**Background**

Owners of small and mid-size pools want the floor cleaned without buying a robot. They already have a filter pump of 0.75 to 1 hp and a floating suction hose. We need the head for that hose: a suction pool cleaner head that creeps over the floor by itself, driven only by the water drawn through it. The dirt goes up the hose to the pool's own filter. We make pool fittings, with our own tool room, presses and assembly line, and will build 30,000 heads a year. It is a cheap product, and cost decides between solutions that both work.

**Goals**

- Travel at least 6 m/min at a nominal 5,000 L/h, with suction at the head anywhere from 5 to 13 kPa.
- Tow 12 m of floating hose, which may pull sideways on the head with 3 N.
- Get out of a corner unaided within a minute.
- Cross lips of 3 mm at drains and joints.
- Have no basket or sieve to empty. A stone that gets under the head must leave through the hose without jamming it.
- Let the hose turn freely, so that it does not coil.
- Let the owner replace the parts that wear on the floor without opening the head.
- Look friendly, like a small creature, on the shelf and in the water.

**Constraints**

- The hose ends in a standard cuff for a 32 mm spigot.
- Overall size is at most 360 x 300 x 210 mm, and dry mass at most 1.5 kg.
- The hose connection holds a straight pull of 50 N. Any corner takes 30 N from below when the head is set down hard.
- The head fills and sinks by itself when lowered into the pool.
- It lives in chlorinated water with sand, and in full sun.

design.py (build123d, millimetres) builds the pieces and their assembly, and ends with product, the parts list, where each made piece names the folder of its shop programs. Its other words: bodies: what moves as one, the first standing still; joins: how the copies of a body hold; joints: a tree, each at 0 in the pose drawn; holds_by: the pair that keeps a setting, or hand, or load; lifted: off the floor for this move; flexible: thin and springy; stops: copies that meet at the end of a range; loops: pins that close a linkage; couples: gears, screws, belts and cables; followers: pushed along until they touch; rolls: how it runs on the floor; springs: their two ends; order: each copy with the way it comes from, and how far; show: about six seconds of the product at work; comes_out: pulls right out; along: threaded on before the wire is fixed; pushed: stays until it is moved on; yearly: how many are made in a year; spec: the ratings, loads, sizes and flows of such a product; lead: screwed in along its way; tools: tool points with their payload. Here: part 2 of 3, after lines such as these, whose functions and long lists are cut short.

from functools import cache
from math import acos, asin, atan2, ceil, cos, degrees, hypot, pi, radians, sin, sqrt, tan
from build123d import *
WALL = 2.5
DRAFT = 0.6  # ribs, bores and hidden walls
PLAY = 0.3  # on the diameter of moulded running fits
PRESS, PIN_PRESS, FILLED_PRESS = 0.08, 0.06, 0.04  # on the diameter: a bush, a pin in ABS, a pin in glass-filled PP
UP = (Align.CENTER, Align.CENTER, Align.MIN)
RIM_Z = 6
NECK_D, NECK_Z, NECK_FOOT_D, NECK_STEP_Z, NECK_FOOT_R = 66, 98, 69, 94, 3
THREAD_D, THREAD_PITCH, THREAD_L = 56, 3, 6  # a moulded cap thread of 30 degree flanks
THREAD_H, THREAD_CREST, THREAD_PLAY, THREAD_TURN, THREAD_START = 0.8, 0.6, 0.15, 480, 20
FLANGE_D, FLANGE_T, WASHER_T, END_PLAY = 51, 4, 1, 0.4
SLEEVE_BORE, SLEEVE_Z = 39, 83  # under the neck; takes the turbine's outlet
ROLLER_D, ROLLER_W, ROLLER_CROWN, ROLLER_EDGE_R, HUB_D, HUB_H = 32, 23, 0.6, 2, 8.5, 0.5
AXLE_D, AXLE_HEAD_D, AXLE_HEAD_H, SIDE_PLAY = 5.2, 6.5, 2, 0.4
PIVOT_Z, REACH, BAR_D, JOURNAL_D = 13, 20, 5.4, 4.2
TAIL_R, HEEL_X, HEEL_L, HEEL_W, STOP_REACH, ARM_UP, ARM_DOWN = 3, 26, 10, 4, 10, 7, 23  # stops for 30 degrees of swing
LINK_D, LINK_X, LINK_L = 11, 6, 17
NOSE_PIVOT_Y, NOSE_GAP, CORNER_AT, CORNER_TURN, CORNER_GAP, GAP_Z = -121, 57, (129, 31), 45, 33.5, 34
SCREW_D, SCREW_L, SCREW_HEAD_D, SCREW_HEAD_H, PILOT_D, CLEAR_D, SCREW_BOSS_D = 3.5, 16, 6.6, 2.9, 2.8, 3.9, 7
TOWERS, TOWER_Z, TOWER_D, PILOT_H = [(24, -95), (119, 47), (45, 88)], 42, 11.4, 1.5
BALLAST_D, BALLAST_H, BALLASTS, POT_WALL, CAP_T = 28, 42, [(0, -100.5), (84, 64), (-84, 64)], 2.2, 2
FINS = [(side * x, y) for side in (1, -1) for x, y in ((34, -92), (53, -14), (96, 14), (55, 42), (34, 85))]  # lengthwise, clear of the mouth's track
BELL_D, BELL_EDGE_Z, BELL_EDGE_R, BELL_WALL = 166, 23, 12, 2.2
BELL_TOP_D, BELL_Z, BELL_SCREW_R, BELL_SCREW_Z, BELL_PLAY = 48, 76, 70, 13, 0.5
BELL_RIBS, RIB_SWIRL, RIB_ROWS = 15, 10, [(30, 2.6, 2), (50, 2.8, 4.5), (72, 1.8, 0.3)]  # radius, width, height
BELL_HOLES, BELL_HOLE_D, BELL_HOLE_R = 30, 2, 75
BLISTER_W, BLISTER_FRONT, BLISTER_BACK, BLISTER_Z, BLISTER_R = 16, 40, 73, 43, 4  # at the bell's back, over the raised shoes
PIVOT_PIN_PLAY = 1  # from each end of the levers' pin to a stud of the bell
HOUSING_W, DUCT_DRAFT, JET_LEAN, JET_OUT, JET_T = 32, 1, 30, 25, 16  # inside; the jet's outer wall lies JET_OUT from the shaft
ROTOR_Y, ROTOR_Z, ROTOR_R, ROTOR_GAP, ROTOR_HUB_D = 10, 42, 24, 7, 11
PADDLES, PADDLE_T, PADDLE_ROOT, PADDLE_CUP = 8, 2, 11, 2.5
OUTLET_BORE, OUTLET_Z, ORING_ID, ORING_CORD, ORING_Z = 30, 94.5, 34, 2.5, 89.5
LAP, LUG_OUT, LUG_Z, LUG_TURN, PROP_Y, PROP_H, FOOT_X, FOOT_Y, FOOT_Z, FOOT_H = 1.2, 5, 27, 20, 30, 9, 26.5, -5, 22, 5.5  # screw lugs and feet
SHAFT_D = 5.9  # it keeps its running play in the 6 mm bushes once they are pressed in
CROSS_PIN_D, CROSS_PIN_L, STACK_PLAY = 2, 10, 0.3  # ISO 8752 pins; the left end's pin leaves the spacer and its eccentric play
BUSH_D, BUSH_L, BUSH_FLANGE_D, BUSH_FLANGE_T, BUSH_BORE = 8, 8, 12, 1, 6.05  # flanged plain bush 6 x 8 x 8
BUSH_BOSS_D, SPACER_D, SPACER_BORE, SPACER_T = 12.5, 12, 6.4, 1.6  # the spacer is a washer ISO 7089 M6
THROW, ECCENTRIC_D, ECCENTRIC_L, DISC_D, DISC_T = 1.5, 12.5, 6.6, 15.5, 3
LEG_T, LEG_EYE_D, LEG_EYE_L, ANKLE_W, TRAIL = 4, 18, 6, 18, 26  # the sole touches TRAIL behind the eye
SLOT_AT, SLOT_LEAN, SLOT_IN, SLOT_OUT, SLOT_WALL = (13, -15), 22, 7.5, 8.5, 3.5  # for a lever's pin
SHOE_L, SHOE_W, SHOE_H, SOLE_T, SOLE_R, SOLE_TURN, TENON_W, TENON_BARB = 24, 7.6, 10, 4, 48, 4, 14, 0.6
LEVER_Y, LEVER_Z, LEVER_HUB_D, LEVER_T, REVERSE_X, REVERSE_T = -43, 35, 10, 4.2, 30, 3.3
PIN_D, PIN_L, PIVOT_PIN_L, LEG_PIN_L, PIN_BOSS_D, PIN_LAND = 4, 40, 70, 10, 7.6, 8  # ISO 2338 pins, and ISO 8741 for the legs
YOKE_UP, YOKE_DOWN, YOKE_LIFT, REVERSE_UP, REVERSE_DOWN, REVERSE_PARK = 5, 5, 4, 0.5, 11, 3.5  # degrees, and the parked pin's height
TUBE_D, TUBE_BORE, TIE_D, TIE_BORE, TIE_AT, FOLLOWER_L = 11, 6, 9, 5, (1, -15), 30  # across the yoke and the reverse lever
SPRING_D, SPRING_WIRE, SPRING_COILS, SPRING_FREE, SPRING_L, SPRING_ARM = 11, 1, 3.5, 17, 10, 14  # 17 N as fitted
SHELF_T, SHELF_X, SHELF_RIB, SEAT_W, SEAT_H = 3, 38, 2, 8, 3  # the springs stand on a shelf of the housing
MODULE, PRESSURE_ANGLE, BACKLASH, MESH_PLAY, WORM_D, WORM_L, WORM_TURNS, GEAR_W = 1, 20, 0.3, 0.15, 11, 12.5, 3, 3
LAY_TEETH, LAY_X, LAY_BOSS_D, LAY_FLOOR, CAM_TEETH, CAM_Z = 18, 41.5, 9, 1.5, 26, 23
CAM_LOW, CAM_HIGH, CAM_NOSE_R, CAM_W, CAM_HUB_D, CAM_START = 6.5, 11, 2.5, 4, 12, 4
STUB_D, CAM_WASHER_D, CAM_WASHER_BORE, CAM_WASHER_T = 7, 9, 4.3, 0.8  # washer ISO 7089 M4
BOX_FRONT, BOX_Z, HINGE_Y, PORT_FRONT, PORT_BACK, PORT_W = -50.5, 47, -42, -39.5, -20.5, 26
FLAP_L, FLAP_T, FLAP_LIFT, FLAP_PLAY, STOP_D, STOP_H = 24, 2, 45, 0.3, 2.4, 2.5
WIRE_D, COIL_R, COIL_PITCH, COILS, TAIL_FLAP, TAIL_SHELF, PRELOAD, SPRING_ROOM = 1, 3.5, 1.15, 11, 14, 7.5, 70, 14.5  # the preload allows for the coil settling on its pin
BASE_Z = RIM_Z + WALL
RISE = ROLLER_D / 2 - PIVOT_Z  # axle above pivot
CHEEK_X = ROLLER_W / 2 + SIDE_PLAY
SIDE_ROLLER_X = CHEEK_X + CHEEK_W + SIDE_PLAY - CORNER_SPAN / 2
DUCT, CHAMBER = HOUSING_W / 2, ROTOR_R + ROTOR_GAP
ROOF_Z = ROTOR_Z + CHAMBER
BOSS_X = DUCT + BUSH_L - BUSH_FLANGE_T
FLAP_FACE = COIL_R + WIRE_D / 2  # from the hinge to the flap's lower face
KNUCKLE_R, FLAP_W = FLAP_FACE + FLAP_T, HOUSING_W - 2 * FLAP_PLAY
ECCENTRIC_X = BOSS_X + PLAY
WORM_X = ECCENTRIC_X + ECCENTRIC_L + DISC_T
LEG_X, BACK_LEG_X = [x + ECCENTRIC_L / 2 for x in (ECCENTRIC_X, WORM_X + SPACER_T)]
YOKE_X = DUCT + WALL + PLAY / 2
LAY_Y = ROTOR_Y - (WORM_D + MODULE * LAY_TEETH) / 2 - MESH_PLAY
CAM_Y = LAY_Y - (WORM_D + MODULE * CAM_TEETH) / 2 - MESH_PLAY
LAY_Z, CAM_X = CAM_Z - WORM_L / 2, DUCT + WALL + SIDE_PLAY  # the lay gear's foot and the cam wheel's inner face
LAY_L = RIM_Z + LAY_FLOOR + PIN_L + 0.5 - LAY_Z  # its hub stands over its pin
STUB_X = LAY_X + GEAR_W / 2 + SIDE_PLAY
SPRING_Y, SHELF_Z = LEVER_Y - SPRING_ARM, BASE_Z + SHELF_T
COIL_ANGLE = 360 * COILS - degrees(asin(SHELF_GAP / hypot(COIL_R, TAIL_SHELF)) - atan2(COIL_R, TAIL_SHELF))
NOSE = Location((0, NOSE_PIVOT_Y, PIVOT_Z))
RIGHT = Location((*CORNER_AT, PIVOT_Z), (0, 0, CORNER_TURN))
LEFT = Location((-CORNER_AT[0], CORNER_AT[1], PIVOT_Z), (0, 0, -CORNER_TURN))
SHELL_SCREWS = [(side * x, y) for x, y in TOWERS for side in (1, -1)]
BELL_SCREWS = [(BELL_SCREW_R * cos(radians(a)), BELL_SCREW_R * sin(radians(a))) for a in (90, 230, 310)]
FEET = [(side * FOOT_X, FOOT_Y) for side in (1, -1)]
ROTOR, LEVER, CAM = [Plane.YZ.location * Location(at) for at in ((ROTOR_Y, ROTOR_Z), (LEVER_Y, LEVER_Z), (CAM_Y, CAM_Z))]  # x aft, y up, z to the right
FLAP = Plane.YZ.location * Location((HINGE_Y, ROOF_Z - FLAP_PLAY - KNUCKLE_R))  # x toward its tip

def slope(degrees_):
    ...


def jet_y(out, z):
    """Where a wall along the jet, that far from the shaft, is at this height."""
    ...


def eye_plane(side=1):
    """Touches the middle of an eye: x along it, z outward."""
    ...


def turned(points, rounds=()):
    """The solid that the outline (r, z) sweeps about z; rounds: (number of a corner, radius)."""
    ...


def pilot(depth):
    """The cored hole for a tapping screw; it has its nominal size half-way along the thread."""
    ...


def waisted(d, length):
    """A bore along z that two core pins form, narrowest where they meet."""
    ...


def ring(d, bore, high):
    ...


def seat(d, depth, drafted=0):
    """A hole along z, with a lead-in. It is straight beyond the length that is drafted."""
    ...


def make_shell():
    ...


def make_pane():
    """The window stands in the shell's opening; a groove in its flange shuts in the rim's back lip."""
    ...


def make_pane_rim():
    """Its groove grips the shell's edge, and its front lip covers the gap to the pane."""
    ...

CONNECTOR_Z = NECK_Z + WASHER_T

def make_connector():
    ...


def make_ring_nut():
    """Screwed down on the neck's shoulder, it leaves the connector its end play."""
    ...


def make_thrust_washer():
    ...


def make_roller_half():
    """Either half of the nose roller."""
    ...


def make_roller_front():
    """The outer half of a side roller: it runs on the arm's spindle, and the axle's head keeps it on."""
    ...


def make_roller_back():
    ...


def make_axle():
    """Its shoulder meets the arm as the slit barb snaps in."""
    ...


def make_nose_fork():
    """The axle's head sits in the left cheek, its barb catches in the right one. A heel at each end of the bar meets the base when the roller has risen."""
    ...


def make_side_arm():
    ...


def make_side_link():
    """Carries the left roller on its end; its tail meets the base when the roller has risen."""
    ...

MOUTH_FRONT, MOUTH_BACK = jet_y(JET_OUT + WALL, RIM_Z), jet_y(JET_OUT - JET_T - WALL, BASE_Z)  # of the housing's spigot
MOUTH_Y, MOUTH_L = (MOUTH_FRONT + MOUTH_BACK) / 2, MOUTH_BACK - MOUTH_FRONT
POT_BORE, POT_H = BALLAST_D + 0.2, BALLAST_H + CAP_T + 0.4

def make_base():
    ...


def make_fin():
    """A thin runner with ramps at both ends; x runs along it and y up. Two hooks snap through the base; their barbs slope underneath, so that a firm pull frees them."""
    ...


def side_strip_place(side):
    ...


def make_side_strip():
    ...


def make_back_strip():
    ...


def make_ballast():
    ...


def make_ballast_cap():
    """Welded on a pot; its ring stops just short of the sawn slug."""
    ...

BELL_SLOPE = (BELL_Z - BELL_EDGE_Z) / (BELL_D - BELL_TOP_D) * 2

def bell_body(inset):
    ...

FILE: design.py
def make_bell():
    """A suction cup over the legs' openings, close round the turbine's housing. One stud inside it keeps the lay gear down, and two keep the levers' pin in."""
    holes = [at for at in PolarLocations(BELL_HOLE_R, BELL_HOLES).locations if at.position.Y < BLISTER_FRONT or abs(abs(at.position.X) - LEG_X) > BLISTER_W / 2]
    with BuildPart() as rib:
        for r, width, high in RIB_ROWS:
            turn = RIB_SWIRL * (RIB_ROWS[-1][0] - r) / (RIB_ROWS[-1][0] - RIB_ROWS[0][0])
            foot = BELL_Z - (r - BELL_TOP_D / 2) * BELL_SLOPE - 1
            with BuildSketch(Plane.YZ.rotated((0, 0, turn)).offset(r)):
                Polygon((-width / 2, foot), (width / 2, foot), (0.6, foot + 1 + high), (-0.6, foot + 1 + high), align=None)
        loft()
    with BuildPart() as hollow:
        add(bell_body(BELL_WALL))
        with Locations([(*at, BELL_SCREW_Z) for at in BELL_SCREWS]):
            Cone(SCREW_BOSS_D / 2, SCREW_BOSS_D / 2 + 30 * slope(DRAFT), 30, align=UP, mode=Mode.SUBTRACT)
        keepers = [(side * ((PIVOT_PIN_L + PIN_D) / 2 + PIVOT_PIN_PLAY), LEVER_Y, LEVER_Z - PIN_D / 2) for side in (1, -1)]
        with Locations((LAY_X, LAY_Y + PIN_D / 2, LAY_Z + LAY_L + SIDE_PLAY), *keepers):
            Cone(PIN_D / 2, PIN_D / 2 + 15 * slope(1), 15, align=UP, mode=Mode.SUBTRACT)
    with BuildPart() as bell:
        add(bell_body(0))
        with PolarLocations(0, BELL_RIBS, start_angle=-6):
            add(rib.part)
        add(hollow.part, mode=Mode.SUBTRACT)
        with Locations([(*at, BELL_SCREW_Z) for at in BELL_SCREWS]):
            add(pilot(SCREW_L + 1), mode=Mode.SUBTRACT)
        with Locations(holes):
            Cylinder(BELL_HOLE_D / 2, BELL_Z, align=UP, mode=Mode.SUBTRACT)
        front, back = BOX_FRONT - WALL - BELL_PLAY, ROTOR_Y + CHAMBER + WALL - BELL_PLAY
        with BuildSketch(Plane.XY.offset(ROTOR_Z)):
            with Locations((0, front)):
                Rectangle(HOUSING_W + 2 * (WALL + BELL_PLAY), back - front, align=(Align.CENTER, Align.MIN))
            with Locations((0, HINGE_Y)):
                Rectangle(PIN_L + 4 + 2 * BELL_PLAY, PIN_D + 4 + 2 * BELL_PLAY)
        extrude(amount=BELL_Z - ROTOR_Z, taper=-DRAFT, mode=Mode.SUBTRACT)
    return bell.part


# ---------------------------------------------------------------- turbine and bypass

# Each screw across the housing, from the side; x points to the wall that its lug stands on
HOUSING_SCREWS = [Location((jet_y(JET_OUT + WALL, LUG_Z), LUG_Z), -JET_LEAN) * Location((-LUG_OUT, 0)),
                  Location((ROTOR_Y, ROTOR_Z), 180 - LUG_TURN) * Location((-CHAMBER - WALL - LUG_OUT, 0))]
SHELF_FRONT = SPRING_Y - SPRING_D / 2 - PLAY - SHELF_RIB


def housing_outline(grow):
    """The housing from the side, grown from its inside: the jet, the bypass's box and the rotor's chamber."""
    inner = JET_OUT - JET_T
    elbow, lip = [Vector(ROTOR_Y, ROTOR_Z) + Vector(-out, -sqrt(CHAMBER ** 2 - out ** 2)).rotate(Axis.Z, -JET_LEAN) for out in (JET_OUT, inner)]
    with BuildSketch() as outline:
        with BuildLine():
            Polyline(lip, (jet_y(inner, 0), 0), (jet_y(JET_OUT, 0), 0), elbow, (BOX_FRONT, BOX_Z), (BOX_FRONT, ROOF_Z), (ROTOR_Y, ROOF_Z))
            ThreePointArc((ROTOR_Y, ROOF_Z), (ROTOR_Y + CHAMBER, ROTOR_Z), lip)
        make_face()
        if grow:
            offset(amount=grow)
        fillet([outline.vertices().sort_by_distance(at)[0] for at in (elbow, lip)], 1)
        with Locations((0, RIM_Z if grow else RIM_Z - 1)):
            Rectangle(200, 100, align=(Align.CENTER, Align.MIN), mode=Mode.INTERSECT)
    return outline.sketch


def housing_room(side):
    """The water's room in one half, with the bypass port and the seat behind it."""
    with BuildPart() as water:
        with BuildSketch(Plane.YZ):
            add(housing_outline(0))
            with Locations((PORT_BACK, ROOF_Z - FLAP_PLAY)):
                Rectangle(HINGE_Y + FLAP_L + FLAP_T - PORT_BACK, WALL, align=Align.MIN, mode=Mode.SUBTRACT)
        extrude(amount=side * DUCT, taper=DUCT_DRAFT)
        with BuildSketch(Plane.YZ):
            with Locations((PORT_FRONT, ROOF_Z - 1)):
                Rectangle(PORT_BACK - PORT_FRONT, WALL + 2, align=Align.MIN)
        extrude(amount=side * PORT_W / 2, taper=DUCT_DRAFT)
    return water.part


def housing_foot(side):
    """A channel that straddles a boss of the base; a slot from its end takes the screw."""
    plane, gap, reach = Plane.YZ.offset(side * (DUCT + WALL)), SCREW_BOSS_D + 0.4, FOOT_X + SCREW_HEAD_D / 2 - DUCT - WALL - 0.2
    with BuildPart() as foot:
        with BuildSketch(plane):
            with Locations((FOOT_Y, FOOT_Z)):
                Rectangle(gap + 4, FOOT_H, align=(Align.CENTER, Align.MAX))
            with Locations((FOOT_Y, FOOT_Z - WALL)):
                Rectangle(gap, FOOT_H, align=(Align.CENTER, Align.MAX), mode=Mode.SUBTRACT)
        extrude(amount=side * reach, taper=DRAFT)
        with BuildSketch(Plane.XY.offset(FOOT_Z)):
            with Locations(Location((side * FOOT_X, FOOT_Y), 90 - side * 90)):
                Circle(CLEAR_D / 2)
                Polygon((0, -CLEAR_D / 2), (5, -CLEAR_D / 2 - 0.1), (5, CLEAR_D / 2 + 0.1), (0, CLEAR_D / 2), align=None)
        extrude(amount=-FOOT_H, mode=Mode.SUBTRACT)
    return foot.part


def housing_half(side):
    """side: 1 the right half, -1 the left one. Mouth below, outlet above."""
    plane, bore, land, seal = Plane.YZ, OUTLET_BORE / 2, SLEEVE_BORE / 2 - 0.25, SLEEVE_BORE / 2 - 0.8 * ORING_CORD
    groove, outside = 0.68 * ORING_CORD, DUCT + WALL
    outlet = turned([(0, ROOF_Z + 1), (bore + WALL, ROOF_Z + 1), (bore + WALL, ORING_Z - groove - 3), (land, ORING_Z - groove - 1.8), (land, ORING_Z - groove - 0.1), (seal, ORING_Z - groove),
                     (seal, ORING_Z + groove), (land, ORING_Z + groove + 0.1), (land, OUTLET_Z - 1), (land - 0.8, OUTLET_Z - 0.2), (0, OUTLET_Z + 0.7)])
    with BuildSketch() as lap:
        add(housing_outline(LAP - 0.1 * side))
        add(housing_outline(0), mode=Mode.SUBTRACT)
        with Locations((0, BASE_Z + 0.2 * side)):
            Rectangle(200, ROOF_Z - BASE_Z - 4 - 0.4 * side, align=(Align.CENTER, Align.MIN), mode=Mode.INTERSECT)
    with BuildSketch() as shelf:
        with Locations((SHELF_FRONT, BASE_Z)):
            Rectangle(jet_y(JET_OUT + WALL / 2, SHELF_Z) - SHELF_FRONT, SHELF_T, align=Align.MIN)
        with Locations((SHELF_FRONT, SHELF_Z), (2 * SPRING_Y - SHELF_FRONT - SHELF_RIB, SHELF_Z)):
            Rectangle(SHELF_RIB, SHELF_RIB, align=Align.MIN)
    outward = lambda place, x: place * Location((0, 0, side * x), (90 - side * 90, 0, 0))  # on that axis, with z away from the parting
    thinned = (DUCT - STOP_H) * slope(DUCT_DRAFT)  # the flap's draft at its stop
    with BuildPart() as half:
        with BuildSketch(plane):
            add(housing_outline(WALL))
        extrude(amount=side * outside, taper=DUCT_DRAFT)
        # the spigot in the base, a prop under the chamber, and the boss for the levers' pin
        with BuildSketch(plane):
            with Locations((MOUTH_FRONT, RIM_Z)):
                Rectangle(MOUTH_L, WALL + 1, align=Align.MIN)
            with Locations((PROP_Y, BASE_Z)):
                Rectangle(WALL - 0.5, PROP_H, align=(Align.CENTER, Align.MIN))
            with Locations((LEVER_Y, LEVER_Z)):
                Circle(PIN_D / 2 + WALL)
                Rectangle(WALL, BOX_Z - LEVER_Z - WALL, align=(Align.CENTER, Align.MIN))
        extrude(amount=side * outside, taper=DRAFT)
        add([outlet.split(plane, Keep.TOP if side > 0 else Keep.BOTTOM), housing_foot(side)])
        with BuildSketch(plane):
            add(shelf.sketch)
        extrude(amount=SHELF_X if side > 0 else -outside, taper=DRAFT)
        # bosses for the flap's pin and the bush, and two lugs for the screws
        for at, d, reach in ((FLAP.position, PIN_D + 4, PIN_L / 2 + 2), (ROTOR.position, BUSH_BOSS_D, BOSS_X)):
            with BuildSketch(plane.offset(side * outside)):
                with Locations((at.Y, at.Z)):
                    Circle(d / 2)
            extrude(amount=side * (reach - outside), taper=DRAFT)
        with BuildSketch(plane):
            with Locations(HOUSING_SCREWS):
                Circle(SCREW_BOSS_D / 2 + 0.2)
                Rectangle(LUG_OUT + 1, WALL, align=(Align.MIN, Align.CENTER))
        extrude(amount=SCREW_L - 1 if side > 0 else -WALL, taper=DRAFT)
        add(housing_room(side), mode=Mode.SUBTRACT)
        with Locations((0, 0, ROOF_Z - 1)):
            Cylinder(bore, OUTLET_Z, align=UP, mode=Mode.SUBTRACT)
        # the bush is pressed into both halves, the levers' pin into the right one
        with Locations(outward(ROTOR, DUCT)):
            add(seat(BUSH_D - PRESS, BOSS_X - DUCT), mode=Mode.SUBTRACT)
        with Locations(outward(FLAP, DUCT)):
            add(seat(PIN_D + 0.15, PIN_L / 2 + 0.25 - DUCT, drafted=3), mode=Mode.SUBTRACT)
        with Locations(outward(LEVER, 0)):
            Cone(PIN_D / 2 + 0.6, PIN_D / 2 + 0.45, outside - PIN_LAND, align=UP, mode=Mode.SUBTRACT)
        with Locations(outward(LEVER, outside - PIN_LAND)):
            add(seat(PIN_D - PIN_PRESS if side > 0 else PIN_D + 0.1, PIN_LAND, drafted=PIN_LAND - 2), mode=Mode.SUBTRACT)
        with Locations([plane.location * at for at in HOUSING_SCREWS]):
            add(pilot(SCREW_L) if side > 0 else waisted(CLEAR_D, 2 * WALL), mode=Mode.SUBTRACT)
        # the cam wheel's stub, cored from both ends
        if side > 0:
            with Locations(outward(CAM, outside)):
                Cone(STUB_D / 2 + (STUB_X - outside) * slope(DRAFT), STUB_D / 2, STUB_X - outside, align=UP)
            with Locations(outward(CAM, DUCT)):
                Cone(PILOT_D / 2 + 0.3, PILOT_D / 2 + 0.1, STUB_X - SCREW_L - 2 - DUCT, align=UP, mode=Mode.SUBTRACT)
            with Locations(CAM * Location((0, 0, STUB_X), (180, 0, 0))):
                add(pilot(SCREW_L), mode=Mode.SUBTRACT)
        # the stud that stops the open flap
        with Locations(FLAP * Rotation(0, 0, -FLAP_LIFT) * Location((FLAP_L - 2, FLAP_FACE + thinned - STOP_D / 2, side * (DUCT - STOP_H / 2)))):
            Cylinder(STOP_D / 2, STOP_H)
        # a lap joint locates the halves
        with BuildSketch(plane):
            add(lap.sketch)
        extrude(amount=-LAP - 0.2 * (side < 0), mode=Mode.ADD if side > 0 else Mode.SUBTRACT)
    return half.part


def make_housing_right():
    return housing_half(1)


def make_housing_left():
    return housing_half(-1)


ROTOR_HUB_L = HOUSING_W - 2 * BUSH_FLANGE_T - 0.8
PIN_SLOT, PIN_SUNK = CROSS_PIN_D + 0.2, CROSS_PIN_D + 0.1
WORM_END, BACK_END = WORM_X + WORM_L + DISC_T, BACK_LEG_X + ECCENTRIC_L / 2 + DISC_T + STACK_PLAY
CROSS_PINS = [ROTOR_HUB_L / 2 - PIN_SLOT, *[side * (x - CROSS_PIN_D / 2) for side, x in ((1, WORM_X), (-1, WORM_X), (-1, BACK_END), (1, WORM_END))]]  # along the shaft
SHAFT_FROM, SHAFT_TO = -ceil(BACK_END + 1.5), ceil(WORM_END + 1.5)


def make_rotor():
    """Cupped paddles on both sides of a disc; it turns clockwise about z. A slot in the hub takes the shaft's pin."""
    with BuildSketch() as paddle:
        with BuildLine() as spine:
            ThreePointArc((PADDLE_ROOT, 0), ((PADDLE_ROOT + ROTOR_R) / 2 - 1, -PADDLE_CUP), (ROTOR_R - PADDLE_T / 2 - 0.2, 1))
        SlotArc(spine.line.edge(), PADDLE_T)
    with BuildPart() as rotor:
        Cylinder(ROTOR_R, PADDLE_T)
        with BuildSketch():
            with PolarLocations(0, PADDLES):
                add(paddle.sketch)
        extrude(amount=DUCT - 1, both=True, taper=DRAFT)
        with BuildSketch():
            Circle(ROTOR_HUB_D / 2)
        extrude(amount=ROTOR_HUB_L / 2, both=True, taper=DRAFT)
        add(waisted(SHAFT_D + 0.1, ROTOR_HUB_L), mode=Mode.SUBTRACT)
        with BuildSketch(Plane.XY.offset(CROSS_PINS[0] - PIN_SLOT / 2 - 0.6)):
            Rectangle(PIN_SLOT, ROTOR_HUB_D + 1)
        extrude(amount=4, taper=-DRAFT, mode=Mode.SUBTRACT)
    return rotor.part


def make_shaft():
    with BuildPart() as shaft:
        with Locations((0, 0, SHAFT_FROM)):
            Cylinder(SHAFT_D / 2, SHAFT_TO - SHAFT_FROM, align=UP)
        with Locations([(0, 0, z) for z in CROSS_PINS]):
            Cylinder(CROSS_PIN_D / 2, 2 * SHAFT_D, rotation=(90, 0, 0), mode=Mode.SUBTRACT)
    return shaft.part


def make_flap():
    with BuildPart() as flap:
        with BuildSketch() as section:
            with BuildLine():
                root = (sqrt(KNUCKLE_R ** 2 - FLAP_FACE ** 2), FLAP_FACE)
                Line(root, (FLAP_L, FLAP_FACE))
                ThreePointArc((FLAP_L, FLAP_FACE), (FLAP_L + FLAP_T / 2, FLAP_FACE + FLAP_T / 2), (FLAP_L, KNUCKLE_R))
                Line((FLAP_L, KNUCKLE_R), (0, KNUCKLE_R))
                ThreePointArc((0, KNUCKLE_R), (-KNUCKLE_R, 0), root)
            make_face()
            fillet(section.vertices().sort_by_distance((*root, 0))[0], 1)
        extrude(amount=FLAP_W / 2, both=True, taper=DUCT_DRAFT)
        add(waisted(PIN_D + 0.25, FLAP_W), mode=Mode.SUBTRACT)
        # room for the spring at one end
        with BuildSketch(Plane.XY.offset(FLAP_W / 2 - SPRING_ROOM)):
            face = FLAP_FACE + (FLAP_W / 2 - SPRING_ROOM) * slope(DUCT_DRAFT)
            Polygon((-8, -8), (12, -8), (12, face), (0, face), (0, 8), (-8, 8), align=None)
        extrude(amount=SPRING_ROOM, taper=-DUCT_DRAFT, mode=Mode.SUBTRACT)
    return flap.part


def make_flap_spring():
    """The long leg lies on the flap, the short one under the roof of the right half, so it stays wound while the housing is closed."""
    coil = Edge.make_helix(COIL_PITCH, COIL_PITCH * COIL_ANGLE / 360, COIL_R).rotate(Axis.Z, 90)
    start, end = coil @ 0, coil @ 1
    level = lambda way: Vector(way.X, way.Y, 0).normalized()
    with BuildPart() as spring:
        with BuildSketch(Plane(start, z_dir=coil % 0)):
            Circle(WIRE_D / 2)
        sweep(path=coil, is_frenet=True)
        extrude(Face(Wire.make_circle(WIRE_D / 2, Plane(start, z_dir=coil % 0))), amount=TAIL_FLAP, dir=-level(coil % 0))
        extrude(Face(Wire.make_circle(WIRE_D / 2, Plane(end, z_dir=coil % 1))), amount=TAIL_SHELF, dir=level(coil % 1))
    return spring.part


# ---------------------------------------------------------------- legs and levers

def pin_slot(z):
    """Across the end of a hub at z; the shaft's pin in it drives the hub and keeps it on."""
    with BuildPart() as slot:
        with BuildSketch(Plane.XY.offset(z - PIN_SUNK)):
            Rectangle(PIN_SLOT - 0.2, 2 * DISC_D)
        extrude(amount=PIN_SUNK, taper=-5)
    return slot.part


def make_eccentric():
    """Its throw is toward -y. The disc keeps the leg on."""
    length = ECCENTRIC_L + DISC_T
    with BuildPart() as eccentric:
        with Locations((0, -THROW)):
            Cylinder(ECCENTRIC_D / 2, ECCENTRIC_L, align=UP)
        with Locations((0, -THROW, ECCENTRIC_L)):
            Cylinder(DISC_D / 2, DISC_T, align=UP)
        Cylinder(SHAFT_D / 2 + 0.05, length, align=UP, mode=Mode.SUBTRACT)
        add(pin_slot(length), mode=Mode.SUBTRACT)
    return eccentric.part


SLOT = Location(SLOT_AT, -SLOT_LEAN)  # on a leg; x runs along the slot
SHOE = Location((TRAIL, SOLE_R - ROTOR_Z - THROW), SOLE_TURN) * Location((0, -SOLE_R))  # the sole's middle; its arc keeps the wedge near 31 degrees at any reach


def tenon():
    """The end of a leg, with the sole at y = 0."""
    half = [(TENON_W / 2, SHOE_H), (TENON_W / 2, SOLE_T + 2.5), (TENON_W / 2 + TENON_BARB, SOLE_T + 2.5), (TENON_W / 2 + TENON_BARB, SOLE_T + 1.8), (TENON_W / 2 - 0.4, SOLE_T)]
    return [(-x, y) for x, y in half] + half[::-1]


def make_leg():
    on = lambda place, at: (place * Location(at)).position
    knee = PIN_D / 2 + SLOT_WALL
    eye = Vector(LEG_EYE_D / 2 - 1, 0).rotate(Axis.Z, 45)
    with BuildPart() as leg:
        with BuildSketch():
            Polygon(-eye, on(SLOT, (-SLOT_IN - knee / 2, -knee)), on(SHOE, (-ANKLE_W / 2, SHOE_H)), on(SHOE, (ANKLE_W / 2, SHOE_H)), on(SLOT, (SLOT_OUT + knee / 2, knee)), eye, align=None)
            with Locations(SHOE):
                Polygon(*tenon(), align=None)
            with Locations(SLOT * Location(((SLOT_OUT - SLOT_IN) / 2, 0))):
                SlotCenterToCenter(SLOT_IN + SLOT_OUT, PIN_D + 0.2, mode=Mode.SUBTRACT)
        extrude(amount=LEG_T / 2, both=True)
        with BuildSketch():
            Circle(LEG_EYE_D / 2)
        extrude(amount=LEG_EYE_L / 2, both=True, taper=2)
        add(waisted(ECCENTRIC_D + 0.2, LEG_EYE_L), mode=Mode.SUBTRACT)
    return leg.part


def make_shoe():
    """A rocker sole of four ribs, snapped over the leg's barbs; x runs fore and aft."""
    with BuildPart() as shoe:
        with BuildSketch(Plane.XY.offset(SHOE_H)):
            RectangleRounded(SHOE_L, SHOE_W, 1.5)
        extrude(amount=-SHOE_H, taper=1)
        with Locations((0, 0, SOLE_R)):
            Cylinder(SOLE_R, 2 * SHOE_W, rotation=(90, 0, 0), mode=Mode.INTERSECT)
        with GridLocations(SHOE_L / 4, 0, 3, 1):
            Box(1.2, 2 * SHOE_W, 1.5, align=UP, mode=Mode.SUBTRACT)
        with BuildSketch(Plane.XZ):
            Polygon(*tenon(), align=None)
        extrude(amount=LEG_T / 2, both=True, mode=Mode.SUBTRACT)
    return shoe.part


# From the levers' pivot: the shaft, the cam wheel, the pins for the legs, and the springs' seats
TO_SHAFT, TO_CAM = Vector(ROTOR_Y - LEVER_Y, ROTOR_Z - LEVER_Z), Vector(CAM_Y - LEVER_Y, CAM_Z - LEVER_Z)
YOKE_PIN, REVERSE_PIN = TO_SHAFT + (SLOT_AT[0], THROW + SLOT_AT[1]), TO_SHAFT + (-SLOT_AT[0], THROW + SLOT_AT[1] + REVERSE_PARK)
SPRING_SEAT = Vector(-SPRING_ARM, SHELF_Z + SPRING_L - LEVER_Z)
TUBE_AT = SPRING_SEAT + (0, TUBE_D / 2)
YOKE_FACE, REVERSE_FACE = TO_CAM.rotate(Axis.Z, YOKE_DOWN).Y + CAM_LOW, TO_CAM.Y + CAM_HIGH  # the flats that ride on the cams
YOKE_PIN_X, REVERSE_PIN_X = LEG_X + LEG_T / 2 + 1 - LEG_PIN_L, BACK_LEG_X + LEG_T / 2 + 0.7 - LEG_PIN_L


def between_arms(half, waist):
    """The room between a lever's arms; it widens both ways from its cross bar."""
    far = 100
    right = [(waist - far, half + far * slope(DRAFT)), (waist, half), (waist + far, half + far * slope(DRAFT))]
    with BuildPart() as body:
        with BuildSketch(Plane.XZ):
            Polygon(*[(x, -z) for x, z in right], *right[::-1], align=None)
        extrude(amount=far, both=True)
    return body.part


def spring_seat():
    """A tongue that hangs into a spring's coil."""
    return [(-SEAT_W / 2, 1), (-SEAT_W / 2, 0), (0.8 - SEAT_W / 2, -SEAT_H), (SEAT_W / 2 - 0.8, -SEAT_H), (SEAT_W / 2, 0), (SEAT_W / 2, 1)]


def pin_boss(at, start, end):
    """Round a leg's pin, from one z to another."""
    with BuildPart() as boss:
        with BuildSketch(Plane.XY.offset(start)):
            with Locations(at):
                Circle(PIN_BOSS_D / 2 - 0.1)
        extrude(amount=end - start, taper=DRAFT)
    return boss.part


def make_yoke():
    """Two arms on a tube. They arch over the cam and pass under the bushes' bosses, which stop their rise."""
    hub, tip = LEVER_HUB_D / 2, PIN_BOSS_D / 2
    stop = TO_SHAFT.rotate(Axis.Z, -YOKE_UP).Y - BUSH_BOSS_D / 2
    with BuildPart() as yoke:
        with BuildSketch(Plane.XY.offset(YOKE_X)):
            Polygon((0, YOKE_FACE), (FOLLOWER_L, YOKE_FACE), (TO_SHAFT.X, YOKE_PIN.Y - tip), (YOKE_PIN.X, YOKE_PIN.Y - tip), (YOKE_PIN.X, stop), (TO_SHAFT.X - 3, stop), (FOLLOWER_L, hub - 0.5), (0, hub - 0.5), align=None)
            SlotCenterPoint(TUBE_AT / 2, TUBE_AT, LEVER_HUB_D)
            with Locations(TUBE_AT):
                Circle(TUBE_D / 2)
            with Locations(YOKE_PIN):
                Circle(tip)
        extrude(amount=LEVER_T, taper=DRAFT)
        add(pin_boss(YOKE_PIN, YOKE_X + LEVER_T, LEG_X - LEG_T / 2 - SIDE_PLAY))
        # the hub reaches out to the reverse lever, and keeps it in place
        with BuildSketch(Plane.XY.offset(YOKE_X + LEVER_T)):
            Circle(hub - 0.5)
        extrude(amount=REVERSE_X - PLAY / 2 - YOKE_X - LEVER_T, taper=DRAFT)
        mirror(about=Plane.XY)
        add(between_arms(YOKE_X, TUBE_AT.X), mode=Mode.SUBTRACT)
        with Locations(TUBE_AT):
            Cylinder(TUBE_D / 2, 2 * YOKE_X + 0.2)
            add(waisted(TUBE_BORE, 2 * (YOKE_X + LEVER_T)), mode=Mode.SUBTRACT)
        with BuildSketch(Plane(SPRING_SEAT, x_dir=(0, 0, -1), z_dir=(1, 0, 0))):
            Polygon(*spring_seat(), align=None)
        extrude(amount=WALL / 2, both=True)
        add(waisted(PIN_D + 0.15 - 2 * YOKE_X * slope(DRAFT), 2 * REVERSE_X), mode=Mode.SUBTRACT)
        with Locations(YOKE_PIN):
            Cylinder((PIN_D - FILLED_PRESS) / 2, 2 * LEG_X, mode=Mode.SUBTRACT)
    return yoke.part


def make_reverse_lever():
    """The right arm rides on the cam and seats the spring; the left one carries the third leg's pin."""
    hub, tie, tip = LEVER_HUB_D / 2, Vector(TIE_AT), PIN_BOSS_D / 2
    shoulder = SPRING_SEAT + (-SPRING_D / 2, 0)
    with BuildSketch() as ear:
        SlotCenterPoint(tie / 2, tie, PIN_BOSS_D)
        with Locations((0, 0), tie):
            Circle(hub)
    with BuildPart() as lever:
        with BuildSketch(Plane.XY.offset(REVERSE_X)):
            add(ear.sketch)
            Polygon(shoulder, (tie.X, shoulder.Y), (0, REVERSE_FACE), (FOLLOWER_L, REVERSE_FACE), (FOLLOWER_L, REVERSE_FACE + 3), (0, hub - 0.2), (0.5 - hub, 1), shoulder + (0, 2), align=None)
            with Locations(SPRING_SEAT):
                Polygon(*spring_seat(), align=None)
        extrude(amount=REVERSE_T, taper=DRAFT)
        with BuildSketch(Plane.XY.offset(-REVERSE_X)):
            add(ear.sketch)
            SlotCenterPoint(REVERSE_PIN / 2, REVERSE_PIN, 2 * tip)
        extrude(amount=-REVERSE_T, taper=DRAFT)
        add(pin_boss(REVERSE_PIN, -REVERSE_X - REVERSE_T, LEG_T / 2 + SIDE_PLAY - BACK_LEG_X))
        add(between_arms(REVERSE_X, tie.X), mode=Mode.SUBTRACT)
        with Locations(tie):
            Cylinder(TIE_D / 2, 2 * REVERSE_X + 0.2)
            Box(WALL, TIE_D + 1.6, TIE_D)  # a pad for the gate
            add(waisted(TIE_BORE, 2 * (REVERSE_X + REVERSE_T)), mode=Mode.SUBTRACT)
        Cylinder(PIN_D / 2 + 0.1, PIVOT_PIN_L, mode=Mode.SUBTRACT)
        with Locations(REVERSE_PIN):
            Cylinder((PIN_D - FILLED_PRESS) / 2, 2 * BACK_LEG_X, mode=Mode.SUBTRACT)
    return lever.part

def make_lever_spring():
    return ring(SPRING_D, SPRING_D - 2 * SPRING_WIRE, SPRING_L)


# ---------------------------------------------------------------- timer

WORM_ROOT = WORM_D / 2 - 1.25 * MODULE
CAM_NOSE = YOKE_FACE - TO_CAM.rotate(Axis.Z, -YOKE_LIFT).Y
CAM_FLAT = REVERSE_FACE - TO_CAM.rotate(Axis.Z, REVERSE_DOWN).Y


def worm_thread(gap):
    """A right-handed thread of one start with blunt ends, within WORM_L of z = 0; toward -x, a gap between two turns lies at this height."""
    pitch, tip, root = pi * MODULE, WORM_D / 2 + MODULE, WORM_ROOT - 0.2
    half = lambda r: (pitch - BACKLASH) / 4 - (r - WORM_D / 2) * slope(PRESSURE_ANGLE)
    quarters = round(4 * (WORM_L / 2 - gap) / pitch - 2 * WORM_TURNS)
    with BuildPart() as ridge:
        with BuildSketch(Plane.XZ):
            Polygon((root, -half(root)), (tip, -half(tip)), (tip, half(tip)), (root, half(root)), align=None)
        with BuildLine():
            Helix(pitch, WORM_TURNS * pitch, WORM_D / 2)
        sweep(is_frenet=True)
    return Location((0, 0, gap + quarters * pitch / 4), (0, 0, 90 * quarters)) * ridge.part


def toothed(teeth):
    """A wheel's outline, with a tooth toward +x. The teeth are straight: the wheel is thin, and its worm's lead is 5 degrees."""
    pitch = MODULE * teeth / 2
    base, root = pitch * cos(radians(PRESSURE_ANGLE)), pitch - 1.25 * MODULE
    involute = lambda r: tan(acos(base / r)) - acos(base / r)
    half = lambda r: degrees((pi * MODULE - BACKLASH) / 4 / pitch + involute(pitch) - involute(r))
    flank = [Vector(r, 0).rotate(Axis.Z, half(r)) for r in (base, pitch, pitch + MODULE)]
    foot = Vector(root - 0.3, 0).rotate(Axis.Z, half(base))
    with BuildSketch() as tooth:
        with BuildLine():
            Line(foot, flank[0])
            ThreePointArc(flank)
            mirror(about=Plane.XZ)
            for end in (foot, flank[-1]):
                Line(end, (end.X, -end.Y))
        make_face()
    with BuildSketch() as wheel:
        Circle(root)
        with PolarLocations(0, teeth):
            add(tooth.sketch)
    return wheel.sketch


def make_worm():
    """A push fit on the shaft's right end."""
    length = WORM_END - WORM_X
    with BuildPart() as worm:
        Cylinder(WORM_ROOT, WORM_L, align=UP)
        add(worm_thread(LAY_X - WORM_X))
        with Locations((0, 0, WORM_L)):
            Cylinder(CROSS_PIN_L / 2, DISC_T, align=UP)
        with Locations((0, 0, length / 2)):
            add(waisted(SHAFT_D + 0.02, length), mode=Mode.SUBTRACT)
        add(pin_slot(length), mode=Mode.SUBTRACT)
    return worm.part


def make_lay_gear():
    """Stands on its pin: the wheel above meets the shaft's worm, the worm below drives the cam wheel."""
    wheel = ROTOR_Z - LAY_Z - GEAR_W / 2
    with BuildPart() as gear:
        Cylinder(WORM_ROOT, wheel, align=UP)
        add(worm_thread(CAM_Z - LAY_Z), rotation=(0, 0, 90))
        with BuildSketch(Plane.XY.offset(wheel)):
            add(toothed(LAY_TEETH), rotation=90)
        extrude(amount=GEAR_W)
        with Locations((0, 0, wheel + GEAR_W)):
            Cone(WORM_ROOT, WORM_ROOT - 0.1, LAY_L - wheel - GEAR_W, align=UP)
        with Locations((0, 0, LAY_L / 2)):
            add(waisted(PIN_D + 0.15, LAY_L), mode=Mode.SUBTRACT)
    return gear.part


def make_cam_wheel():
    """Toward +y, the inner cam has the nose that lifts the yoke, and the outer one the flat that drops the reverse lever."""
    second, wheel, hub = REVERSE_X + (REVERSE_T - CAM_W) / 2 - CAM_X, LAY_X - GEAR_W / 2 - CAM_X, CAM_HUB_D / 2
    lean = (CAM_HIGH - hub) * slope(1)
    spool = turned([(0, 0), (CAM_HIGH, 0), (CAM_HIGH, CAM_W), (hub, CAM_W + lean), (hub, second - lean), (CAM_HIGH, second), (CAM_HIGH, second + CAM_W), (hub, second + CAM_W + lean), (hub, wheel), (0, wheel)])
    nose = Vector(0, CAM_NOSE - CAM_NOSE_R)
    flank = Vector(0, 1).rotate(Axis.Z, -degrees(acos((CAM_LOW - CAM_NOSE_R) / nose.Y)))
    low, high = flank * CAM_LOW, nose + flank * CAM_NOSE_R
    with BuildPart() as cam:
        add(spool)
        with BuildSketch():
            Circle(CAM_HIGH + 1)
            Circle(CAM_LOW, mode=Mode.SUBTRACT)
            Polygon(low, high, (-high.X, high.Y), (-low.X, low.Y), align=None, mode=Mode.SUBTRACT)
            with Locations(nose):
                Circle(CAM_NOSE_R, mode=Mode.SUBTRACT)
        extrude(amount=CAM_W + 1, mode=Mode.SUBTRACT)
        with Locations((0, CAM_FLAT, second - 1)):
            Box(2 * CAM_HIGH, CAM_HIGH, CAM_W + 2, align=(Align.CENTER, Align.MIN, Align.MIN), mode=Mode.SUBTRACT)
        with BuildSketch(Plane.XY.offset(wheel)):
            add(toothed(CAM_TEETH))
        extrude(amount=GEAR_W)
        bore = (STUB_D + PLAY) / 2
        Cone(bore + (wheel + GEAR_W) * slope(DRAFT), bore, wheel + GEAR_W, align=UP, mode=Mode.SUBTRACT)
    return cam.part


# ---------------------------------------------------------------- bought

def make_screw():
    with BuildPart() as screw:
        add(turned([(0, SCREW_HEAD_H), (2.25, SCREW_HEAD_H), (SCREW_HEAD_D / 2, 1.7), (SCREW_HEAD_D / 2, 0), (SCREW_D / 2, 0), (SCREW_D / 2, 2.8 - SCREW_L), (0.35, -SCREW_L), (0, -SCREW_L)]))
        with BuildSketch(Plane.XY.offset(SCREW_HEAD_H)):
            Rectangle(3.6, 0.8)
            Rectangle(0.8, 3.6)
        extrude(amount=-1.5, mode=Mode.SUBTRACT)
    return screw.part


def dowel(length):
    with BuildPart() as pin:
        Cylinder(PIN_D / 2, length, align=UP)
        chamfer(pin.edges().filter_by(GeomType.CIRCLE), 0.4)
    return pin.part


def make_hinge_pin():
    return dowel(PIN_L)


def make_lay_pin():
    return dowel(PIN_L)


def make_pivot_pin():
    return dowel(PIVOT_PIN_L)


def make_leg_pin():
    """Its grooved half grips in the lever, and the leg rocks on the plain one."""
    with BuildPart() as pin:
        add(dowel(LEG_PIN_L))
        with BuildSketch():
            with PolarLocations(PIN_D / 2, 3):
                Rectangle(0.4, 0.4, rotation=45)
        extrude(amount=LEG_PIN_L / 2 - SIDE_PLAY, mode=Mode.SUBTRACT)
    return pin.part


def make_spacer():
    return ring(SPACER_D, SPACER_BORE, SPACER_T)


def make_cam_washer():
    return ring(CAM_WASHER_D, CAM_WASHER_BORE, CAM_WASHER_T)


def make_bush():
    """The flange's underside is at z = 0."""
    bore, r, end = BUSH_BORE / 2, BUSH_D / 2, BUSH_FLANGE_T - BUSH_L
    return turned([(bore, end), (r - 0.3, end), (r, end + 0.5), (r, 0), (BUSH_FLANGE_D / 2, 0), (BUSH_FLANGE_D / 2, BUSH_FLANGE_T), (bore + 0.3, BUSH_FLANGE_T), (bore, BUSH_FLANGE_T - 0.3)])


def make_cross_pin():
    with BuildPart() as pin:
        Cylinder(CROSS_PIN_D / 2, CROSS_PIN_L)
        chamfer(pin.edges().filter_by(GeomType.CIRCLE), 0.45, 0.2)
        Cylinder(CROSS_PIN_D / 2 - 0.4, CROSS_PIN_L, mode=Mode.SUBTRACT)
        with Locations((-CROSS_PIN_D / 2, 0)):
            Box(CROSS_PIN_D, 0.24, CROSS_PIN_L, mode=Mode.SUBTRACT)
    return pin.part


def make_o_ring():
    with BuildPart() as seal:
        Torus((ORING_ID + ORING_CORD) / 2, ORING_CORD / 2)
    return seal.part


# Each roller's middle, with z along its axle and toward the axle's head
ROLLERS = [NOSE * Location((0, -REACH, RISE), (0, -90, 0)),
           RIGHT * Location((SIDE_ROLLER_X, -REACH, RISE), (0, 90, 0)),
           LEFT * Location((LINK_X, -LINK_L - CHEEK_X, RISE), (90, 0, 0))]
SPRING_AT = FLAP * Location((0, 0, FLAP_W / 2 - SPRING_ROOM + WIRE_D / 2 + 0.3))
FLIP = Rotation(180, 0, 0)
SIDES = [ROTOR, ROTOR * FLIP]  # z outward
ECCENTRICS = [SIDES[0] * Location((0, 0, ECCENTRIC_X)), SIDES[1] * Location((0, 0, ECCENTRIC_X)), SIDES[1] * Location((0, 0, WORM_X + SPACER_T))]
LEG_PINS = [LEVER * Location((*tuple(at)[:2], side * x), (90 - side * 90, 0, 0)) for at, side, x in ((YOKE_PIN, 1, YOKE_PIN_X), (YOKE_PIN, -1, YOKE_PIN_X), (REVERSE_PIN, -1, REVERSE_PIN_X))]
LEVER_SPRINGS = [(0, SPRING_Y, SHELF_Z), (REVERSE_X + REVERSE_T / 2, SPRING_Y, SHELF_Z)]


def leg_place(eccentric, pin, trails):
    """A leg on its eccentric, turned so that the pin lies in its slot. trails: 1 aft, -1 forward."""
    eye = (eccentric * Location((0, -THROW, ECCENTRIC_L / 2))).position
    reach = Vector(trails * (pin.position.Y - eye.Y), pin.position.Z - eye.Z)
    beside_eye = Vector(SLOT_AT).rotate(Axis.Z, SLOT_LEAN).Y
    turn = degrees(atan2(reach.Y, reach.X) - asin(beside_eye / reach.length)) + SLOT_LEAN
    return Plane(eye, x_dir=(0, trails, 0), z_dir=(trails, 0, 0)).location * Rotation(0, 0, turn)


LEGS = [leg_place(*leg) for leg in zip(ECCENTRICS, LEG_PINS, (1, 1, -1))]

if __name__ == "__main__":
    pane, pane_rim, washer, roller_half, axle = make_pane(), make_pane_rim(), make_thrust_washer(), make_roller_half(), make_axle()
    fin, side_strip, ballast, cap, screw = make_fin(), make_side_strip(), make_ballast(), make_ballast_cap(), make_screw()
    roller_front, roller_back, leg_pin, lever_spring = make_roller_front(), make_roller_back(), make_leg_pin(), make_lever_spring()
    bush, cross_pin, eccentric, leg, shoe = make_bush(), make_cross_pin(), make_eccentric(), make_leg(), make_shoe()
    assembly = Compound(children=[
        Location() * make_base(),  # Base-1
        Location() * make_shell(),  # Shell-1
        *[eye_plane(side).location * pane for side in (1, -1)],  # Pane
        *[eye_plane(side).location * pane_rim for side in (1, -1)],  # Pane rim
        Location() * make_bell(),  # Bell-1
        Location((0, 0, CONNECTOR_Z)) * make_connector(),  # Connector-1
        Location((0, 0, NECK_Z)) * make_ring_nut(),  # Ring nut-1
        *[Location((0, 0, z)) * washer for z in (NECK_Z, CONNECTOR_Z + FLANGE_T)],  # Thrust washer
        NOSE * make_nose_fork(),  # Nose fork-1
        RIGHT * make_side_arm(),  # Side arm-1
        LEFT * make_side_link(),  # Side link-1
        *[place * roller_half for place in (ROLLERS[0], ROLLERS[0] * FLIP)],  # Roller half
        *[place * roller_front for place in ROLLERS[1:]],  # Roller front
        *[place * FLIP * roller_back for place in ROLLERS[1:]],  # Roller back
        *[place * Location((0, 0, CHEEK_X)) * axle for place in ROLLERS],  # Axle
        *[side_strip_place(side) * side_strip for side in (1, -1)],  # Side strip
        Location((0, 0, RIM_Z)) * make_back_strip(),  # Back strip-1
        *[Location(at) * Plane.YZ.location * fin for at in FINS],  # Fin
        *[Location((*at, BASE_Z)) * ballast for at in BALLASTS],  # Ballast
        *[Location((*at, BASE_Z + POT_H)) * cap for at in BALLASTS],  # Ballast cap
        Location() * make_housing_right(),  # Housing half right-1
        Location() * make_housing_left(),  # Housing half left-1
        *[place * Location((0, 0, DUCT)) * FLIP * bush for place in SIDES],  # Bush
        ROTOR * make_rotor(),  # Rotor-1
        ROTOR * make_shaft(),  # Shaft-1
        *[ROTOR * Location((0, 0, z), (90, 0, 0)) * cross_pin for z in CROSS_PINS],  # Cross pin
        *[place * eccentric for place in ECCENTRICS],  # Eccentric
        SIDES[1] * Location((0, 0, WORM_X)) * make_spacer(),  # Spacer-1
        *[place * leg for place in LEGS],  # Leg
        *[place * SHOE * Rotation(-90, 0, 0) * shoe for place in LEGS],  # Shoe
        LEVER * make_yoke(),  # Yoke-1
        LEVER * make_reverse_lever(),  # Reverse lever-1
        LEVER * Location((0, 0, -PIVOT_PIN_L / 2)) * make_pivot_pin(),  # Pivot pin-1
        *[place * leg_pin for place in LEG_PINS],  # Leg pin
        *[Location(at) * lever_spring for at in LEVER_SPRINGS],  # Lever spring
        ROTOR * Location((0, 0, WORM_X)) * make_worm(),  # Worm-1
        Location((LAY_X, LAY_Y, LAY_Z)) * make_lay_gear(),  # Lay gear-1
        Location((LAY_X, LAY_Y, RIM_Z + LAY_FLOOR)) * make_lay_pin(),  # Lay pin-1
        CAM * Location((0, 0, CAM_X), (0, 0, -360 * CAM_START / CAM_TEETH)) * make_cam_wheel(),  # Cam wheel-1
        CAM * Location((0, 0, STUB_X)) * make_cam_washer(),  # Cam washer-1
        FLAP * make_flap(),  # Flap-1
        SPRING_AT * make_flap_spring(),  # Flap spring-1
        FLAP * Location((0, 0, -PIN_L / 2)) * make_hinge_pin(),  # Hinge pin-1
        Location((0, 0, ORING_Z)) * make_o_ring(),  # O-ring-1
        *[Location((*at, TOWER_Z - WALL)) * FLIP * screw for at in SHELL_SCREWS],  # Screw
        *[Location((*at, BELL_SCREW_Z - WALL)) * FLIP * screw for at in BELL_SCREWS],  # Screw
        *[Plane.YZ.offset(-WALL).location * at * FLIP * screw for at in HOUSING_SCREWS],  # Screw
        *[Location((*at, FOOT_Z)) * screw for at in FEET],  # Screw
        CAM * Location((0, 0, STUB_X + CAM_WASHER_T)) * screw,  # Screw-14
    ])


def copies(name, first, last):
    return [f"{name}-{k}" for k in range(first, last + 1)]


def way(place, local):
    """A direction of that place, in the product's frame."""
    return list((place * Location(local)).position - place.position)


def point(place, local=(0, 0, 0)):
    return list((place * Location(local)).position)


def made(folder, material, finish):
    return {"folder": folder, "material": material, "finish": finish}


def stainless(name):
    return {"bought": name, "material": "stainless steel 316"}


BLUE, ROLLER_BLUE, WHITE, GREY = "#0c3cc0 plastic", "#1c48a8 plastic", "white plastic", "#8c8c8a plastic"
ARMS = [("nose", NOSE, "Nose fork-1"), ("right", RIGHT, "Side arm-1"), ("left", LEFT, "Side link-1")]
HALVES = [copies("Roller half", 1, 2), *[[f"Roller front-{k}", f"Roller back-{k}"] for k in (1, 2)]]
STEPPERS = [("right leg", 1, 1, "yoke"), ("left leg", 2, -1, "yoke"), ("reverse leg", 3, -1, "reverse lever")]  # body, number of its copies, side, lever
SPRING_TIPS = [(TAIL_FLAP, COIL_R, 0), point(Rotation(0, 0, COIL_ANGLE), (-TAIL_SHELF, COIL_R, COIL_PITCH * COIL_ANGLE / 360))]
TURN_RUN, TURN_BACK = 10, 4  # mm that the head walks, and backs, for each turn of the rotor
REVERSE_FLOOR = -degrees(REVERSE_PARK / REVERSE_PIN.X)  # the third leg is on the floor


def scene(seconds, turns, run, **moves):
    spin = degrees(run * cos(radians(CORNER_TURN)) / (ROLLER_D / 2))
    return {"seconds": seconds, "steady": True, "move": {"rotor": 360 * turns, "roll": run, "right roller": spin, "left roller": -spin, **{name.replace("_", " "): to for name, to in moves.items()}}}


WALKED, BACKED = 17 * TURN_RUN, 17 * TURN_RUN - 33 * TURN_BACK
SHOW = [scene(1, 2, 2 * TURN_RUN, nose_arm=ARM_UP, swivel=60),
        scene(0.8, 7, 7 * TURN_RUN, nose_arm=0, right_arm=ARM_UP, swivel=120, bypass=FLAP_LIFT),
        scene(0.8, 17, WALKED, right_arm=0, left_arm=ARM_UP, swivel=180, bypass=0),
        scene(0.4, 48, WALKED, left_arm=0),
        scene(0.3, 58, WALKED, reverse_lever=REVERSE_FLOOR),
        scene(1.4, 91, BACKED, swivel=300),
        scene(0.4, 122, BACKED),
        scene(0.3, 132, BACKED, yoke=0),
        scene(0.8, 141, BACKED + 9 * TURN_RUN, swivel=360)]

# The head has no electrics: the pool's pump drives it through the hose, and it stops with the pump.
product = {
    "name": "Suction pool cleaner head",
    "yearly": 30000,
    "pieces": {
        "Base": made("base", "ABS", GREY),
        "Shell": made("shell", "ABS", BLUE),
        "Pane": made("pane", "ABS", "clear"),
        "Pane rim": made("pane_rim", "rubber EPDM", "black rubber"),
        "Bell": made("bell", "PP", WHITE),
        "Connector": made("connector", "ABS", WHITE),
        "Ring nut": made("ring_nut", "acetal (POM)", WHITE),
        "Thrust washer": made("thrust_washer", "PTFE", WHITE),
        "Nose fork": made("nose_fork", "acetal (POM)", BLUE),
        "Side arm": made("side_arm", "acetal (POM)", BLUE),
        "Side link": made("side_link", "acetal (POM)", WHITE),
        "Roller half": made("roller_half", "ABS", ROLLER_BLUE),
        "Roller front": made("roller_front", "ABS", ROLLER_BLUE),
        "Roller back": made("roller_back", "ABS", ROLLER_BLUE),
        "Axle": made("axle", "acetal (POM)", WHITE),
        "Side strip": made("side_strip", "rubber EPDM", "black rubber"),
        "Back strip": made("back_strip", "rubber EPDM", "black rubber"),
        "Fin": made("fin", "HDPE", "grey plastic"),
        "Ballast": made("ballast", "mild steel S235", "zinc steel"),
        "Ballast cap": made("ballast_cap", "ABS", GREY),
        "Housing half right": made("housing_right", "ABS", WHITE),
        "Housing half left": made("housing_left", "ABS", WHITE),
        "Rotor": made("rotor", "acetal (POM)", WHITE),
        "Shaft": made("shaft", "stainless steel 316", "stainless steel"),
        "Eccentric": made("eccentric", "sintered stainless steel", "stainless steel"),
        "Leg": made("leg", "acetal (POM)", WHITE),
        "Shoe": made("shoe", "TPU", "grey plastic"),
        "Yoke": made("yoke", "PP-GF30", "black plastic"),
        "Reverse lever": made("reverse_lever", "PP-GF30", "black plastic"),
        "Lever spring": made("lever_spring", "stainless steel 316", "stainless steel"),
        "Worm": made("worm", "acetal (POM)", WHITE),
        "Lay gear": made("lay_gear", "HDPE", WHITE),  # an unlike partner for the acetal worm and cam wheel; it does not swell in water
        "Cam wheel": made("cam_wheel", "acetal (POM)", WHITE),
        "Flap": made("flap", "acetal (POM)", WHITE),
        "Flap spring": made("flap_spring", "stainless steel 316", "stainless steel"),
        "Bush": {"bought": "flanged plain bush 6 x 8 x 8, flange 12, self-lubricating plastic for use under water", "material": "acetal (POM)", "finish": "dark grey plastic", "grams": 0.35},
        "Cross pin": {**stainless("slotted spring pin ISO 8752 2 x 10, A4"), "finish": "stainless steel", "grams": 0.15, "flexible": True},
        "Hinge pin": stainless(f"ISO2338 {PIN_D}x{PIN_L}"),
        "Lay pin": stainless(f"ISO2338 {PIN_D}x{PIN_L}"),
        "Pivot pin": stainless(f"ISO2338 {PIN_D}x{PIVOT_PIN_L}"),
        "Leg pin": {**stainless(f"grooved pin ISO 8741 {PIN_D} x {LEG_PIN_L}, A4"), "finish": "stainless steel", "grams": 1},
        "Spacer": stainless("ISO7089 M6"),
        "Cam washer": stainless("ISO7089 M4"),
        "O-ring": {"bought": f"ORING {ORING_ID}x{ORING_CORD}", "material": "rubber EPDM"},
        "Screw": stainless(f"TAPPING {SCREW_D}x{SCREW_L}"),
    },
    "bodies": {
        "frame": ["Base-1"],
        "connector": ["Connector-1"],
        "ring nut": ["Ring nut-1"],
        **{f"{name} arm": [arm, f"Axle-{k + 1}"] for k, (name, _, arm) in enumerate(ARMS)},
        **{f"{name} roller": halves for (name, _, _), halves in zip(ARMS, HALVES)},
        "rotor": ["Shaft-1", "Rotor-1", "Worm-1", "Spacer-1", *copies("Cross pin", 1, 5), *copies("Eccentric", 1, 3)],
        **{name: [f"Leg-{k}", f"Shoe-{k}"] for name, k, _, _ in STEPPERS},
        "yoke": ["Yoke-1", *copies("Leg pin", 1, 2)],
        "reverse lever": ["Reverse lever-1", "Leg pin-3"],
        "lay gear": ["Lay gear-1"],
        "cam wheel": ["Cam wheel-1"],
        "flap": ["Flap-1"],
    },
    "joins": [
        *[[f"Pane rim-{k}", "Shell-1", "snap"] for k in (1, 2)],
        *[[f"Axle-{k + 1}", arm, "snap"] for k, (_, _, arm) in enumerate(ARMS)],
        *[[*halves, "weld"] for halves in HALVES],  # ultrasonic, here and at the panes and caps; the ridges that melt are left out
        *[[f"Pane-{k}", "Shell-1", "weld"] for k in (1, 2)],
        *[[name, "Base-1", "snap"] for name in copies("Fin", 1, len(FINS))],
        *[[name, "Base-1", "weld"] for name in copies("Ballast cap", 1, 3)],
        *[[name, "Shaft-1", "press"] for name in copies("Cross pin", 1, 5)],
        ["Bush-1", "Housing half right-1", "press"],
        ["Bush-2", "Housing half left-1", "press"],
        ["Pivot pin-1", "Housing half right-1", "press"],
        ["Lay pin-1", "Base-1", "press"],
        *[[f"Leg pin-{k}", f"{lever.capitalize()}-1", "press"] for _, k, _, lever in STEPPERS],
        *[[f"Shoe-{k}", f"Leg-{k}", "snap"] for _, k, _, _ in STEPPERS],
        ["O-ring-1", "Housing half right-1", "snap"],  # it is stretched into the groove round both halves
    ],
    "joints": [
        {"name": "swivel", "type": "hinge", "on": "frame", "moves": "connector", "at": [0, 0, CONNECTOR_Z], "axis": [0, 0, 1]},
        {"name": "ring nut", "type": "screw", "pitch": THREAD_PITCH, "on": "frame", "moves": "ring nut", "at": [0, 0, NECK_Z], "axis": [0, 0, 1], "range": [0, THREAD_TURN],
         "comes_out": True, "holds_by": ["Ring nut-1", "Shell-1"]},
        *[{"name": f"{name} arm", "type": "hinge", "on": "frame", "moves": f"{name} arm", "at": point(place), "axis": way(place, (-1, 0, 0)), "range": [-ARM_DOWN, ARM_UP], "lifted": True, "holds_by": "load"} for name, place, _ in ARMS],
        *[{"name": f"{name} roller", "type": "hinge", "on": f"{name} arm", "moves": f"{name} roller", "at": point(place), "axis": way(place, (0, 0, 1))} for (name, _, _), place in zip(ARMS, ROLLERS)],
        {"name": "rotor", "type": "hinge", "on": "frame", "moves": "rotor", "at": point(ROTOR), "axis": [-1, 0, 0], "holds_by": "load"},
        *[{"name": name, "type": "hinge", "on": "rotor", "moves": name, "at": point(place), "axis": [1, 0, 0]} for (name, _, _, _), place in zip(STEPPERS, LEGS)],
        {"name": "lay gear", "type": "hinge", "on": "frame", "moves": "lay gear", "at": [LAY_X, LAY_Y, LAY_Z], "axis": [0, 0, -1]},
        {"name": "cam wheel", "type": "hinge", "on": "frame", "moves": "cam wheel", "at": point(CAM, (0, 0, CAM_X)), "axis": [1, 0, 0]},
        {"name": "yoke", "type": "hinge", "on": "frame", "moves": "yoke", "at": point(LEVER), "axis": [1, 0, 0], "range": [-YOKE_DOWN, YOKE_UP], "lifted": True},
        {"name": "reverse lever", "type": "hinge", "on": "frame", "moves": "reverse lever", "at": point(LEVER), "axis": [1, 0, 0], "range": [-REVERSE_DOWN, REVERSE_UP], "lifted": True},
        {"name": "bypass", "type": "hinge", "on": "frame", "moves": "flap", "at": point(FLAP), "axis": [-1, 0, 0], "range": [0, FLAP_LIFT]},
    ],
    "loops": [{"type": "slot", "between": [name, lever], "at": [place.position.X, pin.position.Y, pin.position.Z], "axis": [1, 0, 0], "along": way(place * SLOT, (1, 0, 0))}
              for (name, _, _, lever), place, pin in zip(STEPPERS, LEGS, LEG_PINS)],
    "couples": [{"follows": "lay gear", "drive": "rotor", "ratio": 1 / LAY_TEETH, "between": ["Lay gear-1", "Worm-1"]},
                {"follows": "cam wheel", "drive": "lay gear", "ratio": 1 / CAM_TEETH, "between": ["Cam wheel-1", "Lay gear-1"]}],
    # the cam lifts each lever against its spring; the floor, under the legs, ends its fall
    "followers": [{"joint": lever, "between": [f"{lever.capitalize()}-1", "Cam wheel-1"], "pushed": True} for lever in ("yoke", "reverse lever")],
    "stops": [
        {"joint": "ring nut", "at": 0, "between": ["Ring nut-1", "Shell-1"]},
        *[{"joint": f"{name} arm", "at": at, "between": [arm, "Base-1"]} for name, _, arm in ARMS for at in (-ARM_DOWN, ARM_UP)],
        {"joint": "yoke", "at": YOKE_UP, "between": ["Yoke-1", "Housing half right-1"]},
        *[{"joint": "bypass", "at": at, "between": ["Flap-1", "Housing half right-1"]} for at in (0, FLAP_LIFT)],
    ],
    "springs": [{"copy": "Flap spring-1", "from": ["frame", point(SPRING_AT, SPRING_TIPS[1])], "to": ["flap", point(SPRING_AT, SPRING_TIPS[0])]},
                *[{"copy": f"Lever spring-{k + 1}", "from": ["frame", list(at)], "to": [lever, point(Location(at), (0, 0, SPRING_L))]} for k, (lever, at) in enumerate(zip(("yoke", "reverse lever"), LEVER_SPRINGS))]],
    # the legs drive the head and the fins slide; the rollers only fend it off, and the two that lie askew scrub as they turn
    "rolls": {"along": [0, -1, 0], "wheels": [["nose roller", *HALVES[0]]]},
    "order": [
        {"put": ["Base-1"]},
        {"put": copies("Ballast", 1, 3), "from": [0, 0, 1], "travel": 50},
        {"put": copies("Ballast cap", 1, 3), "from": [0, 0, 1], "travel": 10},
        {"put": ["Lay pin-1"], "from": [0, 0, 1], "travel": 50},
        {"put": ["Lay gear-1"], "from": [0, 0, 1], "travel": 45},
        {"group": "wheel", "steps": [{"put": ["Shaft-1"]}, {"put": ["Cross pin-1"], "from": [0, 0, 1], "travel": 12}, {"put": ["Rotor-1"], "from": [-1, 0, 0], "travel": 65}]},
        {"group": "lid", "steps": [{"put": ["Housing half left-1"]}, {"put": ["Bush-2"], "from": [1, 0, 0], "travel": 30}]},
        {"group": "yoke", "steps": [{"put": ["Yoke-1"]}, *[{"put": [f"Leg pin-{k}"], "from": [side, 0, 0], "travel": 15} for _, k, side, _ in STEPPERS[:2]]]},
        *[{"group": f"crank {k}", "steps": [{"put": [f"Eccentric-{k}"]}, {"put": [f"Leg-{k}"], "from": [-side, 0, 0], "travel": 10}]} for _, k, side, _ in STEPPERS],
        {"group": "reverse lever", "steps": [{"put": ["Reverse lever-1"]}, {"put": ["Leg pin-3"], "from": [-1, 0, 0], "travel": 15}]},
